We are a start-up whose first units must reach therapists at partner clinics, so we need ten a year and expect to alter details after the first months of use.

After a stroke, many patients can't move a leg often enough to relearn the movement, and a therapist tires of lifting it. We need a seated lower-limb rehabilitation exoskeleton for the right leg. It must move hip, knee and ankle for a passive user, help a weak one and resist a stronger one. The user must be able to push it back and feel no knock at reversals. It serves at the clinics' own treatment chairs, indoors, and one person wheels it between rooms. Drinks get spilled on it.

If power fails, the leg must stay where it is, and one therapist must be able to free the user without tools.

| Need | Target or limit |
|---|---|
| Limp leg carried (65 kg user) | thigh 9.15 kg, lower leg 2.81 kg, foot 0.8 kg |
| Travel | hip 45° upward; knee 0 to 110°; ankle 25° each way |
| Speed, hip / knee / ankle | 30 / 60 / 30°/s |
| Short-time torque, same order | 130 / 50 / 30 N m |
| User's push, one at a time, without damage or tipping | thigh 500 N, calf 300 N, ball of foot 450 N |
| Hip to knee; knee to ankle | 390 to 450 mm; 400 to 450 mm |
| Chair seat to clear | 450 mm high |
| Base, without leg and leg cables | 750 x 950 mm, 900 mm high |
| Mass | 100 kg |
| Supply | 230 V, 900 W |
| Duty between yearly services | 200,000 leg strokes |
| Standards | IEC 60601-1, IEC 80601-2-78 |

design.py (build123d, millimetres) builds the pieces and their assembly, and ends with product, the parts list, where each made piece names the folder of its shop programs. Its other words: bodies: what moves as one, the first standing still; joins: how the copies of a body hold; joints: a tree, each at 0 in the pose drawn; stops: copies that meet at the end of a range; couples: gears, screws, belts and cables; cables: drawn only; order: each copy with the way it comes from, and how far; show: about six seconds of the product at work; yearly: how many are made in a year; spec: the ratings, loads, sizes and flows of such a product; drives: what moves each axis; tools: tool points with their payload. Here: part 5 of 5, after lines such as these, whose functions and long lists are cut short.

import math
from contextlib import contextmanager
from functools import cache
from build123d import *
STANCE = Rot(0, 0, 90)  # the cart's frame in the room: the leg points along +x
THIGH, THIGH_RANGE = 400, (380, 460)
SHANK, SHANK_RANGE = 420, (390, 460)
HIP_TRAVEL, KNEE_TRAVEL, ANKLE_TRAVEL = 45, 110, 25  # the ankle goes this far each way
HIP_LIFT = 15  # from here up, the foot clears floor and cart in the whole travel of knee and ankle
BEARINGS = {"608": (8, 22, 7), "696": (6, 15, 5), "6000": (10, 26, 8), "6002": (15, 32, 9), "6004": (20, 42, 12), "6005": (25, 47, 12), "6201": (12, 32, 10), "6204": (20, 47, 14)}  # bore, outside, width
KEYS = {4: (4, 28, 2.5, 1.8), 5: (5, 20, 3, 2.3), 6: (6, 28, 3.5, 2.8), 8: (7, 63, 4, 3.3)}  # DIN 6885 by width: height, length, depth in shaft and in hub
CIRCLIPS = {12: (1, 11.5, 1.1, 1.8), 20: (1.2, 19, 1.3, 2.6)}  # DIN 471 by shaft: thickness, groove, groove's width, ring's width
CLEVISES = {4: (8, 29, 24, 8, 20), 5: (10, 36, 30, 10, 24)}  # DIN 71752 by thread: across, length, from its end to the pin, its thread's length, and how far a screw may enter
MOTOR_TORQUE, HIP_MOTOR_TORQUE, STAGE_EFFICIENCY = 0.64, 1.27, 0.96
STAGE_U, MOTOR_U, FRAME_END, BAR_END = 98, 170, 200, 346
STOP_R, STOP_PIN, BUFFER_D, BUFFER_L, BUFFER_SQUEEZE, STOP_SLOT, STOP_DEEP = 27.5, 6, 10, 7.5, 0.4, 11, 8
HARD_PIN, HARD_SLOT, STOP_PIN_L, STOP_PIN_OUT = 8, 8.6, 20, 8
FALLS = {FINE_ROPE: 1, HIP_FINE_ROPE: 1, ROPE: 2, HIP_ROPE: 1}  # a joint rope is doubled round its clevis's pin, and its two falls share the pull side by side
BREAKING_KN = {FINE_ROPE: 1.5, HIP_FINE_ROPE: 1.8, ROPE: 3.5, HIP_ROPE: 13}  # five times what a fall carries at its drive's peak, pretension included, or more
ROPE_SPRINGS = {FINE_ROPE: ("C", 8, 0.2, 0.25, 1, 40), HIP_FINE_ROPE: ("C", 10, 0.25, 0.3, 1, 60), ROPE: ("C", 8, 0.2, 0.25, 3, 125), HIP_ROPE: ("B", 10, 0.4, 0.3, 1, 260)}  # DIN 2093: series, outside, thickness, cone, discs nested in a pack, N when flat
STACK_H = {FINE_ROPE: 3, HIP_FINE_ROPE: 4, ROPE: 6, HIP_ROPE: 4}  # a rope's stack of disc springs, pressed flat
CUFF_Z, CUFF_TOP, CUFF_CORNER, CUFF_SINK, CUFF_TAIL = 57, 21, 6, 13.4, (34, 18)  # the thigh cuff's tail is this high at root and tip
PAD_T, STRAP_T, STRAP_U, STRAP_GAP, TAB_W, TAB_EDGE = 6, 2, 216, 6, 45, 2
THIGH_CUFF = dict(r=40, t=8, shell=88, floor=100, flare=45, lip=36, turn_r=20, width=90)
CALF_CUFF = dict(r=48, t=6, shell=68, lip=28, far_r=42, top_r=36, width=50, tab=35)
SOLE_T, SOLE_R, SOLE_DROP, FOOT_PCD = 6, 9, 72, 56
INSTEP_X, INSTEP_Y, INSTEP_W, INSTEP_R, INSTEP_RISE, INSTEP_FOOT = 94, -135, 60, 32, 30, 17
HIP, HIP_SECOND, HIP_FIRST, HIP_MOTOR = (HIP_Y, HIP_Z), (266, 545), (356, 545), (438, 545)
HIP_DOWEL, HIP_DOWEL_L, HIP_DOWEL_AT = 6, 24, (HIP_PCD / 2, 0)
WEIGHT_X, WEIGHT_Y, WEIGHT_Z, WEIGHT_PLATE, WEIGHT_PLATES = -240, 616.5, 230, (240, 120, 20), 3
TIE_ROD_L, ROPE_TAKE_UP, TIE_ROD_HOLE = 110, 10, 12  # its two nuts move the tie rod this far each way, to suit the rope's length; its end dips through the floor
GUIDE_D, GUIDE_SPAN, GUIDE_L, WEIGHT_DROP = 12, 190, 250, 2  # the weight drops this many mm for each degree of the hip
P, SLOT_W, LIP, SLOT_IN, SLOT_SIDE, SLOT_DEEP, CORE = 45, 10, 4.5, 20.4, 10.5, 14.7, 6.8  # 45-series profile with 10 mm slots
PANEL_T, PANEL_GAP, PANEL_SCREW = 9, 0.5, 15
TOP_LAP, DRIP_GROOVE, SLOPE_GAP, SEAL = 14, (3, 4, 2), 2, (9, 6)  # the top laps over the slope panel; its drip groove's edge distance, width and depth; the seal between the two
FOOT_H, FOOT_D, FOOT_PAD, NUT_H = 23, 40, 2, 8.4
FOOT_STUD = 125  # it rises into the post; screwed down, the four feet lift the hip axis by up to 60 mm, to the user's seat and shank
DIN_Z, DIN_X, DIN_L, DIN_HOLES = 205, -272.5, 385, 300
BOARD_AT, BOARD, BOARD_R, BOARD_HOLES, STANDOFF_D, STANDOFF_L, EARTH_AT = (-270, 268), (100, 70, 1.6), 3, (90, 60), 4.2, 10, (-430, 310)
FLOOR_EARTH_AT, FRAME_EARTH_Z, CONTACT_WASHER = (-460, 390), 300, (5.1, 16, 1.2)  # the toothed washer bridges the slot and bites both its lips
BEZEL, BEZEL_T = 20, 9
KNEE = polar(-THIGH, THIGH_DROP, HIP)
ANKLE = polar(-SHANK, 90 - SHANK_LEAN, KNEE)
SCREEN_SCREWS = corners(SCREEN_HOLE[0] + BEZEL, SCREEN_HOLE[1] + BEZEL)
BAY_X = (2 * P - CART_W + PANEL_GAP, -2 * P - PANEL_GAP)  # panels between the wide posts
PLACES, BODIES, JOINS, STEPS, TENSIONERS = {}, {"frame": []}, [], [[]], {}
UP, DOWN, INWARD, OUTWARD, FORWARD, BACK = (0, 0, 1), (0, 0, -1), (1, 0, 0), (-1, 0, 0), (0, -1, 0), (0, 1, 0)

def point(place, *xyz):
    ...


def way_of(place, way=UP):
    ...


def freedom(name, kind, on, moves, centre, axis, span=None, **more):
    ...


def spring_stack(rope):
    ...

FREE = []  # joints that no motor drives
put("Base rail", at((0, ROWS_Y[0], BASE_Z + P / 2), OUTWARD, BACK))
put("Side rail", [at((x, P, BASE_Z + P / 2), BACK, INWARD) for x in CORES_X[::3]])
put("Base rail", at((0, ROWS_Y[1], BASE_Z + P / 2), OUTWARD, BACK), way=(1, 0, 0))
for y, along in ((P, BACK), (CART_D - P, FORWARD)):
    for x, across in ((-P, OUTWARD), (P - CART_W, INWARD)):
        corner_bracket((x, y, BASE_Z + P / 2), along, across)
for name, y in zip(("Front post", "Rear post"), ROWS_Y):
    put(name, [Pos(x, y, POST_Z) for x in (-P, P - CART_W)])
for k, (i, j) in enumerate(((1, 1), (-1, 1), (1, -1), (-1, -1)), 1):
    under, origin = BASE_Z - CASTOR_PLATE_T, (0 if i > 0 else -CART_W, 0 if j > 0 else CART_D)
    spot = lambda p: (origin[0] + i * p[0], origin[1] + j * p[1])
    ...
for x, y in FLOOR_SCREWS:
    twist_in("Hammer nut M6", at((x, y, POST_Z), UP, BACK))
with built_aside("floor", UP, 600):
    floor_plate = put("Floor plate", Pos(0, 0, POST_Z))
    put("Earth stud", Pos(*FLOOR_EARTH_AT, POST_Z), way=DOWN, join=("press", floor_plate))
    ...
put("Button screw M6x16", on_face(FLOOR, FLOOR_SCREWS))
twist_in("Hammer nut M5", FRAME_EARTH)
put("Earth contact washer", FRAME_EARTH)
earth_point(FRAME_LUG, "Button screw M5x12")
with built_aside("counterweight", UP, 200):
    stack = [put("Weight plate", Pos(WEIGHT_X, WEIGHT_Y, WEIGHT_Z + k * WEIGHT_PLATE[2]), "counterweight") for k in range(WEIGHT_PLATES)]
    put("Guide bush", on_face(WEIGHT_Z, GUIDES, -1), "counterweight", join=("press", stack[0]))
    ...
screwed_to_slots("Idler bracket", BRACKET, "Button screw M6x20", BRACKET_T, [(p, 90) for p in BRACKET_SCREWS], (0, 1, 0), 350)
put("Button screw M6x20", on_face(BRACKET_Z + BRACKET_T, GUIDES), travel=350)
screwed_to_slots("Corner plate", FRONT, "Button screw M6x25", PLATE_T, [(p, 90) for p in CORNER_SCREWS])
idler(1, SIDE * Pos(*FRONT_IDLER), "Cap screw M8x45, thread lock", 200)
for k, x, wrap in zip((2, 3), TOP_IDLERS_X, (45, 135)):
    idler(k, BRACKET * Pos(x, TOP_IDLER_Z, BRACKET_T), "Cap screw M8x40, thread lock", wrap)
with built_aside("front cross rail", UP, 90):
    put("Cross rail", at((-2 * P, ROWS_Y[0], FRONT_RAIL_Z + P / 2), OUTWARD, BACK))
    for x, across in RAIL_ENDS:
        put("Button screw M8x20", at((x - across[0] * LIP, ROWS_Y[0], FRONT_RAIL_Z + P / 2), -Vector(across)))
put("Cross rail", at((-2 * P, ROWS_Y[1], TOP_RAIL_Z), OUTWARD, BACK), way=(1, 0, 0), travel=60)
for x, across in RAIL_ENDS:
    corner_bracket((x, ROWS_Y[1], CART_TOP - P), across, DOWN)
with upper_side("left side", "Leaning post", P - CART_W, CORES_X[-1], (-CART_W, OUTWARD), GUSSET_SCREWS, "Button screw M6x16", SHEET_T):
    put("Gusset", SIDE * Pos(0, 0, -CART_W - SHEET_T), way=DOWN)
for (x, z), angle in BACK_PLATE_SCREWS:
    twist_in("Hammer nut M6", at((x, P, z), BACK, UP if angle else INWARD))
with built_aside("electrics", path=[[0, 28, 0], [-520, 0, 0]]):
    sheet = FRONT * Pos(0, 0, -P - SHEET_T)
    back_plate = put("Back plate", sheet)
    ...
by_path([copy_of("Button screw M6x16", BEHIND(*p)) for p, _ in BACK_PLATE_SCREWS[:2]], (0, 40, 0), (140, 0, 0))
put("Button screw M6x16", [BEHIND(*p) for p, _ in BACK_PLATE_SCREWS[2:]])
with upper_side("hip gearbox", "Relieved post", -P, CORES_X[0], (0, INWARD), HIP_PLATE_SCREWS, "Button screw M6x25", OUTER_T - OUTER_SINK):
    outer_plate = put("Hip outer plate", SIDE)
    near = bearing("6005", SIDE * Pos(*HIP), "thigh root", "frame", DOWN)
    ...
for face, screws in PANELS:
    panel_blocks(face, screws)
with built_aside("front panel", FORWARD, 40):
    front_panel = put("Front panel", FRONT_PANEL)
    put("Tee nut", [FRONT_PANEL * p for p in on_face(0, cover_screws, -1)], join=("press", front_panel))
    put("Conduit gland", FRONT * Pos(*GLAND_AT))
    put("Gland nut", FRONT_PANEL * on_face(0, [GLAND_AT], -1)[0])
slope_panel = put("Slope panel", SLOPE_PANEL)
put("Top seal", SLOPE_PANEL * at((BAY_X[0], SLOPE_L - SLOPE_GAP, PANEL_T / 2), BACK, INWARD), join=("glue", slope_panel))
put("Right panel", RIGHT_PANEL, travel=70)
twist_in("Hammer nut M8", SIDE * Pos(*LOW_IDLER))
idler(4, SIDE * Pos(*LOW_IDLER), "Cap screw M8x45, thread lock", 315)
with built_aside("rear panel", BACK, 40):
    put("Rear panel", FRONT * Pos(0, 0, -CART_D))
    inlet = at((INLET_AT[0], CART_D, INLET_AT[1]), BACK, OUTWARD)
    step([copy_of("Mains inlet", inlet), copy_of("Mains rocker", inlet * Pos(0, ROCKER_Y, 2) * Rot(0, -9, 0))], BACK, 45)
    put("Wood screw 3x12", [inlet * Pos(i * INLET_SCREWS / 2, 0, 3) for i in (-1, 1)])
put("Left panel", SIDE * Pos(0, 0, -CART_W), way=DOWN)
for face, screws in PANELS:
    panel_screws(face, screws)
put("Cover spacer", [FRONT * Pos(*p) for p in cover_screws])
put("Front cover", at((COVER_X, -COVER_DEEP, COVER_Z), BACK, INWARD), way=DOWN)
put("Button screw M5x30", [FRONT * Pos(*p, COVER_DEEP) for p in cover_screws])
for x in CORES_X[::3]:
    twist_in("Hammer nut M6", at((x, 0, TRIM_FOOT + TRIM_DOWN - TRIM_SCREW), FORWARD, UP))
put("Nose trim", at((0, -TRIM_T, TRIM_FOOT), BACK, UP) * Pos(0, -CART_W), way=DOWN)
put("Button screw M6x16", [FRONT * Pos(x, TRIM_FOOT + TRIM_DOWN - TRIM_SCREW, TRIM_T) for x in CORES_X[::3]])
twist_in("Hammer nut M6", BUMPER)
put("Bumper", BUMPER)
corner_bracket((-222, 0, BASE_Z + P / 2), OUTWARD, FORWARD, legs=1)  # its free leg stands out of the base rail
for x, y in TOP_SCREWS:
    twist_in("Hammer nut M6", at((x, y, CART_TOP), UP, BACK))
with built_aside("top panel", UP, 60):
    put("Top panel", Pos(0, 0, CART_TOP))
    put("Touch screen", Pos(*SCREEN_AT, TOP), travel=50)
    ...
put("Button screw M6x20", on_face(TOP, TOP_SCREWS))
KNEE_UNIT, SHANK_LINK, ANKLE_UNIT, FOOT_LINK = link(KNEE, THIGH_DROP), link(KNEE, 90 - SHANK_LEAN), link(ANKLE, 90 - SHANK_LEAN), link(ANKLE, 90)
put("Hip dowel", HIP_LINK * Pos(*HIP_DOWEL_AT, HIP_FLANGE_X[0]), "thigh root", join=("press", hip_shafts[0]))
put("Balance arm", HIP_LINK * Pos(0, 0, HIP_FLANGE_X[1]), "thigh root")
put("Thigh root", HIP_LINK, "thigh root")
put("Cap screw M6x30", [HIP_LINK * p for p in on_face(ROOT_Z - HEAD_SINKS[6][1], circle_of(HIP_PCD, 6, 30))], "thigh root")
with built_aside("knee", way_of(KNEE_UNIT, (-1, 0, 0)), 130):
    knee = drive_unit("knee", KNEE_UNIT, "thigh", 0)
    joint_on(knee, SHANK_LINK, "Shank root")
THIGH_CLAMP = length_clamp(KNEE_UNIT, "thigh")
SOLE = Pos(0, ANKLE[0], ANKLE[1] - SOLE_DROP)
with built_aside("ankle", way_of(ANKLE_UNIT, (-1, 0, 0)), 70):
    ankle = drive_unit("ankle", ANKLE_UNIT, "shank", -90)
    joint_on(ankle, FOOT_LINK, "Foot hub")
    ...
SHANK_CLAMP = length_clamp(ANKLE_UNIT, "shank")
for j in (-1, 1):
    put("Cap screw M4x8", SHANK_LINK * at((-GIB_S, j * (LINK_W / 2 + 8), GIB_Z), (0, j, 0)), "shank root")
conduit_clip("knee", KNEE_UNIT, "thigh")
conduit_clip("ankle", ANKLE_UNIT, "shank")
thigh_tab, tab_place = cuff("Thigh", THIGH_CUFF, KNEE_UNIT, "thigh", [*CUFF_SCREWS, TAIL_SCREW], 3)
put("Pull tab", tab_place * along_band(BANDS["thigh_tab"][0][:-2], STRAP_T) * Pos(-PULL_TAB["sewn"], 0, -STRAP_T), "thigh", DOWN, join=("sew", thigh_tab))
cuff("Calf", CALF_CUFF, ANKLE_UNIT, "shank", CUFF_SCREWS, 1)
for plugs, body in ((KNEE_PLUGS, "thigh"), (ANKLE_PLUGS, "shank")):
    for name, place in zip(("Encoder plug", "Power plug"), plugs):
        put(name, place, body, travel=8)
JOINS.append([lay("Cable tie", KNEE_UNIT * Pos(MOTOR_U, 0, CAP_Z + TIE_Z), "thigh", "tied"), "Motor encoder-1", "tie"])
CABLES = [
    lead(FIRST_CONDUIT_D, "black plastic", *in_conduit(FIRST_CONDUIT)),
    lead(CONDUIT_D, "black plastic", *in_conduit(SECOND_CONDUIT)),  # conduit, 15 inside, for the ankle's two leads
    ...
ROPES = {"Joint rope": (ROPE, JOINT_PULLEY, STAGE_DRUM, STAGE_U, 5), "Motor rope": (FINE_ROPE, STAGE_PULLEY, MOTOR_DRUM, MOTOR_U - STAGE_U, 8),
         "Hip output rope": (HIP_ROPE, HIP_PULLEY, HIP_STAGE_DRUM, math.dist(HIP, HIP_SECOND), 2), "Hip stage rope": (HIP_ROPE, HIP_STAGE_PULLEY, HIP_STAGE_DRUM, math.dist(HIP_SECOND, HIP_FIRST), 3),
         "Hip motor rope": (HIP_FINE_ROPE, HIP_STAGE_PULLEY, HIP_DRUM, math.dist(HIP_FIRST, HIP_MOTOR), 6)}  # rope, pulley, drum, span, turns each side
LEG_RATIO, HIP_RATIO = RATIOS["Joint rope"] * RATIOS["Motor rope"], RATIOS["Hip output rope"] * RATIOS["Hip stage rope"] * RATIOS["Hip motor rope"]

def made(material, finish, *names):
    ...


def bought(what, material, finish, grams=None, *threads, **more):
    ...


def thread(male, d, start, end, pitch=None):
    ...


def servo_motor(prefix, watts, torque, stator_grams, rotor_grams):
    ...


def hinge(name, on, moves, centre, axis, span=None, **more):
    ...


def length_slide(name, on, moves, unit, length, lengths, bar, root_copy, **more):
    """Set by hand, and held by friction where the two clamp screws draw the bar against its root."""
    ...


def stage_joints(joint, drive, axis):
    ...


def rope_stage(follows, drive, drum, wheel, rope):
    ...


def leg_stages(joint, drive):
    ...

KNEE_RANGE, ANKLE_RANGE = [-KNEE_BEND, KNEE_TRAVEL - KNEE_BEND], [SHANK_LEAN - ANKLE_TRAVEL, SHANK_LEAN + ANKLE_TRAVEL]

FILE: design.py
LEG_RATED, HIP_RATED = round(MOTOR_TORQUE * LEG_RATIO * STAGE_EFFICIENCY ** 2, 1), round(HIP_MOTOR_TORQUE * HIP_RATIO * STAGE_EFFICIENCY ** 3)
STEEL, CASTOR, STOP_BUTTON = ("mild steel", "zinc steel"), "twin-wheel castor 50, M10 x 15, 40 kg", "emergency stop button 22 mm, 40 mm head, twist release, 2 NC"
CORD, P_CLIP = ("UHMWPE rope", "light grey plastic"), "P-clip 20 mm, band 12 wide, rubber-lined steel, M5"
FOOT, INLET = f"levelling foot M10 x {FOOT_STUD}, base {FOOT_D}, rubber pad, 300 kg", "IEC appliance inlet with switch and fuse, C14, 10 A, screwed"
SEAT = (-CUFF_TOP - THIGH_CUFF["r"], CUFF_Z + THIGH_CUFF["t"] + THIGH_CUFF["r"] + THIGH_CUFF["floor"] / 2)  # where the thigh bears
CRADLE = (-CUFF_TOP - CALF_CUFF["r"], CUFF_Z + CALF_CUFF["t"] + CALF_CUFF["r"] + 6)  # where the calf bears
TOOLS = [  # the limp leg of a 65 kg user
    {"on": "Thigh cuff-1", "at": point(STANCE * KNEE_UNIT, FRAME_END + 5, *SEAT), "payload_kg": 9.15},
    {"on": "Calf cuff-1", "at": point(STANCE * ANKLE_UNIT, FRAME_END + 10, *CRADLE), "payload_kg": 2.81},
    {"on": "Foot plate-1", "at": point(STANCE * SOLE, INSTEP_X, -40, SOLE_T), "payload_kg": 0.8},
]

product = {
    "name": "Seated lower limb rehabilitation exoskeleton",
    "yearly": 10,
    "pieces": {
        **made("aluminium 6061-T6", "aluminium", "Drive frame", "Link bar", "Bearing cap", "Joint pulley", "Stage pulley", "Foot hub", "Cuff block", "Hip outer plate", "Hip inner plate", "Hip pulley", "Hip stage pulley", "Corner plate"),
        **made("aluminium 7075-T6", "aluminium", "Thigh root", "Shank root"),
        **made("aluminium 6061-T6", "black anodised aluminium", "Knee clip plate", "Ankle clip plate"),
        **made("aluminium 6061-T6", "black paint", "Thigh cuff"),
        **made("aluminium 5052-H32", "black paint", "Calf cuff"),
        **made("alloy steel 42CrMo4", "nickel", "Joint shaft", "Stage shaft"),  # from quenched and tempered bar
        **made("stainless steel 303", "stainless steel", "Motor drum", "Spacer ring", "Inner spacer", "Hip shaft", "Hip stage shaft", "Hip drum", "Hip sleeve", "Hip pillar", "Idler spacer", "Guide rod"),
        **made("aluminium 5052-H32", "aluminium", "Foot plate", "Nose trim", "Front cover", "Floor plate", "Back plate", "Gusset"),
        **made("aluminium 6063-T6", "aluminium", "Base rail", "Side rail", "Cross rail", "Top rail", "Front post", "Rear post", "Leaning post", "Relieved post"),
        **made("mild steel S235", "zinc steel", "Balance arm", "Idler bracket", "Castor plate", "Mirrored castor plate"),
        **made("mild steel S235", "black paint", "Weight plate", "Rope keeper"),
        **made("plywood", "cherry", "Front panel", "Slope panel", "Rear panel", "Left panel", "Right panel", "Top panel"),
        **made("acetal (POM)", "black plastic", "Idler"),
        **made("fabric", "black fabric", "Thigh strap", "Thigh tab", "Calf strap", "Calf tab", "Pull tab", "Foot strap", "Foot tab"),
        **made("foam", "black foam", "Thigh pad", "Calf pad"),
        **made("rubber", "black rubber", "Foot tread"),
        **made("FR4", "green", "Brake board"),
        **servo_motor("Motor", 200, MOTOR_TORQUE, 540, 280),
        **servo_motor("Hip motor", 400, HIP_MOTOR_TORQUE, 860, 420),
        **{name: bought(f"pair of braided UHMWPE ropes, low creep, heat-set, {d} mm, {BREAKING_KN[d]} kN, each {'doubled, with a bight and two plain tails' if FALLS[d] > 1 else 'with one spliced eye and a plain tail'}", *CORD, flexible=True) for name, (d, *_) in ROPES.items()},
        **{f"{name} end": bought(f"{'bight' if FALLS[d] > 1 else 'spliced eye'} of the braided UHMWPE rope, {d} mm", *CORD, flexible=True) for name, (d, *_) in ROPES.items()},
        **{f"Bearing {name} {ring} ring": {"bought": f"BEARING {name}"} for name in BEARINGS for ring in ("inner", "outer")},

        **{name: {"bought": f"{standard} {name.split(',')[0].split()[-1]}", "finish": "stainless steel"} for kind, standard in (("Cap screw", "ISO4762"), ("Button screw", "ISO7380"), ("Countersunk screw", "ISO10642"), ("Set screw", "ISO4026"), ("Wood screw", "WOOD"), ("Nut", "ISO4032"), ("Dowel", "ISO2338")) for name in PLACES if name.startswith(kind)},
        "Cap screw M6x30": {"bought": "ISO4762 M6x30", "finish": "blackened steel"},  # class 12.9 at 16 N m: their grip carries the hip's torque
        "Cap screw M5x16, 12.9": {"bought": "ISO4762 M5x16", "finish": "blackened steel"},  # at 7 N m: their grip carries the torque of knee or ankle
        "Cap screw M4x35, thread lock": {"bought": "ISO4762 M4x35", "finish": "zinc steel"},  # class 10.9: as strong as the joint rope
        **{spring_stack(rope): bought(f"stack of {round(STACK_H[rope] / t)} disc springs DIN 2093 {series}, {outside} x {outside / 2 + 0.2} x {t}, {f'packs of {nested} ' * (nested > 1)}in series, free height {STACK_H[rope] * (1 + cone / t / nested):g}, {newtons} N when flat, greased", "spring steel", "zinc steel")
           for rope, (series, outside, t, cone, nested, newtons) in ROPE_SPRINGS.items()},
        **{f"Key {w}": bought(f"parallel key DIN6885 A {w} x {h} x {length}, steel C45", "steel C45", "bright steel") for w, (h, length, _, _) in KEYS.items() if f"Key {w}" in PLACES},
        **{f"Circlip {d}": bought(f"shaft circlip DIN 471 {d} x {t}, groove {groove} x {width}", "spring steel", "blackened spring steel", flexible=True) for d, (t, groove, width, _) in CIRCLIPS.items()},
        **{f"Clevis M{d}": bought(f"clevis DIN 71752 G {d} x {pin - tapped_l}, steel, with clip pin", *STEEL, None, thread(False, d, (0, 0, 0), (0, 0, -tapped_l))) for d, (_, _, pin, tapped_l, _) in CLEVISES.items()},
        **{f"Hammer nut M{d}": bought(f"hammer nut with spring ball, which stays where it is put, for profile 45, slot 10, M{d}, steel", *STEEL, 8, thread(False, d, (0, 0, 2.5), (0, 0, -6))) for d in (5, 6, 8)},
        **{name: bought(f"hardened dowel pin {d} m6 x {length}, steel, ISO 8734", "hardened steel, 60 HRC", "ground steel") for name, d, length in (("Stop pin", STOP_PIN, STOP_PIN_L), ("Hard stop pin", HARD_PIN, STOP_PIN_L), ("Hip dowel", HIP_DOWEL, HIP_DOWEL_L))},
        "Bore circlip 22": bought("bore circlip DIN 472 22 x 1, groove 23 x 1.1", "spring steel", "blackened spring steel", flexible=True),
        "Washer M6": {"bought": "ISO7089 M6", "finish": "stainless steel"},
        "P-clip band": bought(P_CLIP, *STEEL, 7.7),
        "P-clip liner": bought(P_CLIP, "rubber", "black rubber", 2.1, flexible=True),
        "Cable tie": bought("double-loop cable tie 4.8 x 370, nylon, 220 N", "pa6", "black plastic", 3, flexible=True),
        "Strap loop": bought("rectangular wire loop for 50 mm webbing, wire 1.6", "mild steel", "nickel"),
        "Earth stud": {"bought": "STUD M5x12"},
        "Earth lug": bought("crimped ring terminal for the 1.5 mm2 earth wire, M5", "copper", "zinc steel"),
        "Earth lock washer": bought("serrated lock washer DIN 6798 A 5.3", *STEEL),
        "Earth contact washer": bought("toothed contact washer NF E 25-511 L, {} x {} x {}".format(*CONTACT_WASHER), "spring steel", "zinc steel"),
        "Tie rod": {"bought": f"ROD M10x{TIE_ROD_L}"},
        "Standoff": {"bought": f"STANDOFF M3x{STANDOFF_L}"},
        "Washer M4": bought("large washer ISO7093 M4 x 12", *STEEL),
        "Washer 5x20": bought("penny washer M5 x 20", "stainless steel 304", "stainless steel"),
        "Washer 8x30": bought("penny washer M8 x 30", *STEEL),
        "Shim 25": bought("shim ring DIN 988 25 x 35 x 1", "spring steel", "bright steel"),
        "Stop buffer": bought("polyurethane buffer sleeve 5.8 x 10 x 7.5, 90 Shore A", "TPU", "black rubber"),
        "Hip buffer": bought("polyurethane buffer tube 15.5 x 24, cut to 87, 90 Shore A", "TPU", "black rubber"),
        "Weight buffer": bought("rubber buffer ring 11.6 x 30 x 15, 70 Shore A", "rubber", "black rubber"),
        "Guide bush": bought("flanged plain bush 12 x 14 x 12, flange 20, plastic", "pa6", "dark grey plastic", 1),
        "Eye nut, thread lock": bought("eye nut DIN582 M10", *STEEL, 90, thread(False, 10, (0, 0, 0), (0, 0, 11))),
        "Corner bracket": bought("die-cast corner bracket 42 x 42 for profile 45", "aluminium A380", "aluminium"),
        "Panel block": bought("twist-in panel block for profile 45, slot 10, with M6 nut", "PA6-GF30", "black plastic", 20, thread(False, 6, (0, PANEL_T - P / 2, LIP + PANEL_SCREW), (0, P / 2 - PANEL_T, LIP + PANEL_SCREW))),
        "Castor stem": bought(CASTOR, *STEEL, 23, thread(True, 10, (0, 0, 0), (0, 0, 15))),
        "Castor hood": bought(CASTOR, "pa6", "black plastic", 28),
        **{f"Castor {side} wheel": bought(CASTOR, "pa6", "black plastic", 17) for side in ("left", "right")},
        "Foot stud": bought(FOOT, *STEEL, 76, thread(True, 10, (0, 0, 0), (0, 0, FOOT_STUD))),
        "Foot base": bought(FOOT, "pa6", "black plastic", 7),
        "Foot pad": bought(FOOT, "rubber", "black rubber"),
        "Top seal": bought("self-adhesive EPDM foam seal, D-section {} x {}, cut to {:g}".format(*SEAL, BAY_X[1] - BAY_X[0]), "foam", "black foam"),
        "Bumper": bought("rubber buffer 25 x 15 with M6 stud", "rubber", "black rubber", 17, thread(True, 6, (0, 0, 0), (0, 0, -11))),
        "Tee nut": bought("tee nut M5 x 8, steel", *STEEL, 3, thread(False, 5, (0, 0, -6.8), (0, 0, 1.2))),
        "Cover spacer": bought("aluminium round spacer M5 x 20, plain, outside 10", "aluminium", "aluminium"),
        "Cuff spacer": bought("aluminium round spacer M6 x 13, plain, outside 15", "aluminium", "aluminium"),
        "Conduit gland": bought("conduit gland M32 x 1.5, long thread, nylon", "pa6", "black plastic", 32, thread(True, 32, (0, 0, 0), (0, 0, -17), 1.5)),
        "Gland nut": bought("gland lock nut M32 x 1.5, nylon", "pa6", "black plastic", 6, thread(False, 32, (0, 0, 0), (0, 0, 7), 1.5)),
        "Grommet": bought("rubber grommet for a 32 mm hole, 32 x 26, 4 mm panel", "rubber", "black rubber", 4, flexible=True),
        "Encoder plug": bought("9-way nylon plug and socket, keyed and latching, for the encoder lead", "pa6", "#e8e4d4 plastic", 16),
        "Power plug": bought("6-way nylon plug and socket, keyed and latching, 600 V 9 A, for the motor and brake lead", "pa6", "#e8e4d4 plastic", 7),
        "Hip servo drive": bought("AC servo drive 230 V 400 W, 2.8 A, 8.4 A peak, with two-channel safe torque off, dynamic brake, fieldbus, braking resistor and brake output", "aluminium", "dark grey plastic", 900),
        "Servo drive": bought("AC servo drive 230 V 200 W, 1.6 A, 4.8 A peak, with two-channel safe torque off, dynamic brake, fieldbus and brake output", "aluminium", "dark grey plastic", 850),
        "Mains filter": bought("medical mains filter 250 V 6 A", *STEEL, 210),
        "Mounting rail": bought(f"top-hat rail EN 60715 35 x 7.5, {DIN_L} long", *STEEL),
        "Breaker": bought("leakage breaker with overload trip, 2-pole, 230 V 6 A 10 mA, rail clip", "pa6", "light grey plastic", 200),
        "Contactor": bought("contactor 230 V 9 A with mirror contact, coil 24 V, rail clip", "pa6", "grey plastic", 330),
        "Safety relay": bought("two-channel safety relay 24 V 2 W with four safety contacts and manual reset, rail clip", "pa6", "yellow plastic", 190),
        "Power supply": bought("power supply 230 V to 24 V 75 W, 3.2 A, rail clip", "aluminium", "aluminium", 510),
        "Battery unit": bought("uninterruptible supply 24 V 2.5 A with its own 0.8 Ah lead battery, charger, deep-discharge protection, switch-off timer and battery start input, rail clip", "pc", "grey plastic", 1000),
        "Motion controller": bought("motion controller with fieldbus master, 24 V 10 W, rail clip", "pc", "dark grey plastic", 450),
        "Transformer": bought("toroidal isolating transformer 230 V 1000 VA with inrush limiter and thermal cut-out, potted centre M8", "electrical steel", "black plastic", 7200, thread(False, 8, (0, 0, 0), (0, 0, 22))),
        "Mains inlet": bought(INLET, "pa6", "black plastic", 28),
        "Mains rocker": bought(INLET, "pc", "red plastic", 1.5),
        "Touch screen": bought("10 inch touch panel computer 24 V 15 W", "aluminium", "black plastic", 1300, *[thread(False, 4, (*p, 0), (*p, BEZEL_T - 1)) for p in SCREEN_SCREWS]),
        "Stop button body": bought(STOP_BUTTON, "pa6", "yellow plastic", 14, thread(True, 22, (0, 0, -13), (0, 0, -0.5), 1.5)),
        "Stop button head": bought(STOP_BUTTON, "pa6", "red plastic", 14),
        "Stop button contacts": bought(STOP_BUTTON, "pa6", "grey plastic", 28),
        **{name: bought(f"{what}, 24 V 2 A", "stainless steel 304", finish, grams, thread(True, 22, (0, 0, -16), (0, 0, 0), 1.5)) for name, what, finish, grams in (
            ("Reset button", "panel push button 22 mm, momentary", "blue plastic", 25), ("Brake release button", "panel push button 22 mm with a high shroud, momentary, two poles", "yellow plastic", 40),
            ("Release selector", "selector switch 22 mm with fixed knob, one pole, four positions", "black plastic", 55))},
        "Button nut": bought("ring nut M22 x 1.5", "pa6", "grey plastic", 4, thread(False, 22, (0, 0, 0), (0, 0, 6), 1.5)),
    },
    "bodies": BODIES,
    "joins": JOINS,
    "joints": [
        hinge("hip", "frame", "thigh root", HIP, OUTWARD, [0, HIP_TRAVEL]),
        length_slide("thigh length", "thigh root", "thigh", KNEE_UNIT, THIGH, THIGH_RANGE, "Link bar-1", "Thigh root-1"),
        hinge("knee", "thigh", "shank root", KNEE, INWARD, KNEE_RANGE, after={"hip": HIP_LIFT}),  # seated, the foot stands just over the floor, so the controller, which is given both lengths and the feet's setting, lifts the hip first
        length_slide("shank length", "shank root", "shank", ANKLE_UNIT, SHANK, SHANK_RANGE, "Link bar-2", "Shank root-1", after={"hip": HIP_LIFT}),  # it is set with the knee lifted; the feet then raise the cart to suit
        hinge("ankle", "shank", "foot", ANKLE, OUTWARD, ANKLE_RANGE, after={"hip": HIP_LIFT}),
        *stage_joints("knee", knee, INWARD),
        *stage_joints("ankle", ankle, OUTWARD),
        *[hinge(name, "frame", name, p, OUTWARD) for name, p in (("hip second stage", HIP_SECOND), ("hip first stage", HIP_FIRST), ("hip rotor", HIP_MOTOR))],
        freedom("counterweight", "slide", "frame", "counterweight", (WEIGHT_X, WEIGHT_Y, WEIGHT_Z), DOWN, (0, WEIGHT_DROP * HIP_TRAVEL)),
        *FREE,
    ],
    "stops": [
        *[{"joint": "hip", "at": end, "between": [hip_pulley, hip_buffer]} for end in (0, HIP_TRAVEL)],
        *[{"joint": joint, "at": end, "between": [drive["hub"], drive["hard_pin"]]} for joint, drive, span in (("knee", knee, KNEE_RANGE), ("ankle", ankle, ANKLE_RANGE)) for end in span],
        *[{"joint": f"{limb.lower()} length", "at": end - length, "between": [clamp_screw, f"{limb} root-1"]} for limb, length, lengths, clamp in (("Thigh", THIGH, THIGH_RANGE, THIGH_CLAMP), ("Shank", SHANK, SHANK_RANGE, SHANK_CLAMP)) for end, clamp_screw in zip(lengths, clamp[::-1])],
    ],
    "couples": [
        rope_stage("hip second stage", "hip", hip_shafts[1], hip_pulley, hip_ropes[0]),
        rope_stage("hip first stage", "hip second stage", hip_shafts[2], hip_wheels[0], hip_ropes[1]),
        rope_stage("hip rotor", "hip first stage", hip_drum, hip_wheels[1], hip_ropes[2]),
        *leg_stages("knee", knee),
        *leg_stages("ankle", ankle),
        {"follows": "counterweight", "drive": "hip", "ratio": WEIGHT_DROP, "cable": True},
    ],
    "drives": [  # peak is the drives' current limit, set below what the motors give and what the brakes hold: 141 N m at the hip, 61 at knee and ankle
        {"joint": "hip", "by": [hip_stator, hip_rotor], "rated": HIP_RATED, "peak": 130, "speed": 30, "brake": True},
        {"joint": "knee", "by": [knee["stator"], knee["rotor"]], "rated": LEG_RATED, "peak": 50, "speed": 60, "brake": True},
        {"joint": "ankle", "by": [ankle["stator"], ankle["rotor"]], "rated": LEG_RATED, "peak": 30, "speed": 30, "brake": True},
    ],
    "tools": TOOLS,
    "cables": CABLES,
    "order": STEPS[0],
    "show": [
        {"move": {"hip": 30, "knee": 20, "ankle": 20}, "seconds": 1.5},
        {"move": {"hip": 42, "knee": -25, "ankle": 5}, "seconds": 1.2},
        {"move": {"hip": 14, "knee": -72, "ankle": -15}, "seconds": 1.5},
        {"move": {"hip": 10, "knee": -40, "ankle": 28}, "seconds": 1},
        {"move": {"hip": 0, "knee": 0, "ankle": 0}, "seconds": 1.2},
    ],
    "spec": {
        "grams": 76000,
        "volts": 230,
        "watts": 900,
        "loads": [  # a user who presses against the robot, with one part of the leg at a time
            *[{**{key: tool[key] for key in ("on", "at")}, "newtons": newtons, "way": list(DOWN)} for tool, newtons in zip(TOOLS, (250, 150, 200))],
            {"on": "Thigh cuff-1", "at": point(STANCE * KNEE_UNIT, STRAP_U + THIGH_CUFF["width"] / 2, *SEAT), "newtons": 500, "way": list(DOWN)},
            {"on": "Calf cuff-1", "at": point(STANCE * ANKLE_UNIT, STRAP_U + CALF_CUFF["width"] / 2, *CRADLE), "newtons": 300, "way": way_of(STANCE * ANKLE_UNIT, (0, -1, 0))},
            {"on": "Foot plate-1", "at": point(STANCE * SOLE, INSTEP_X, INSTEP_Y, SOLE_T), "newtons": 450, "way": list(DOWN)},  # with the ball of the foot, until the ankle's brake slips
        ],
    },
}
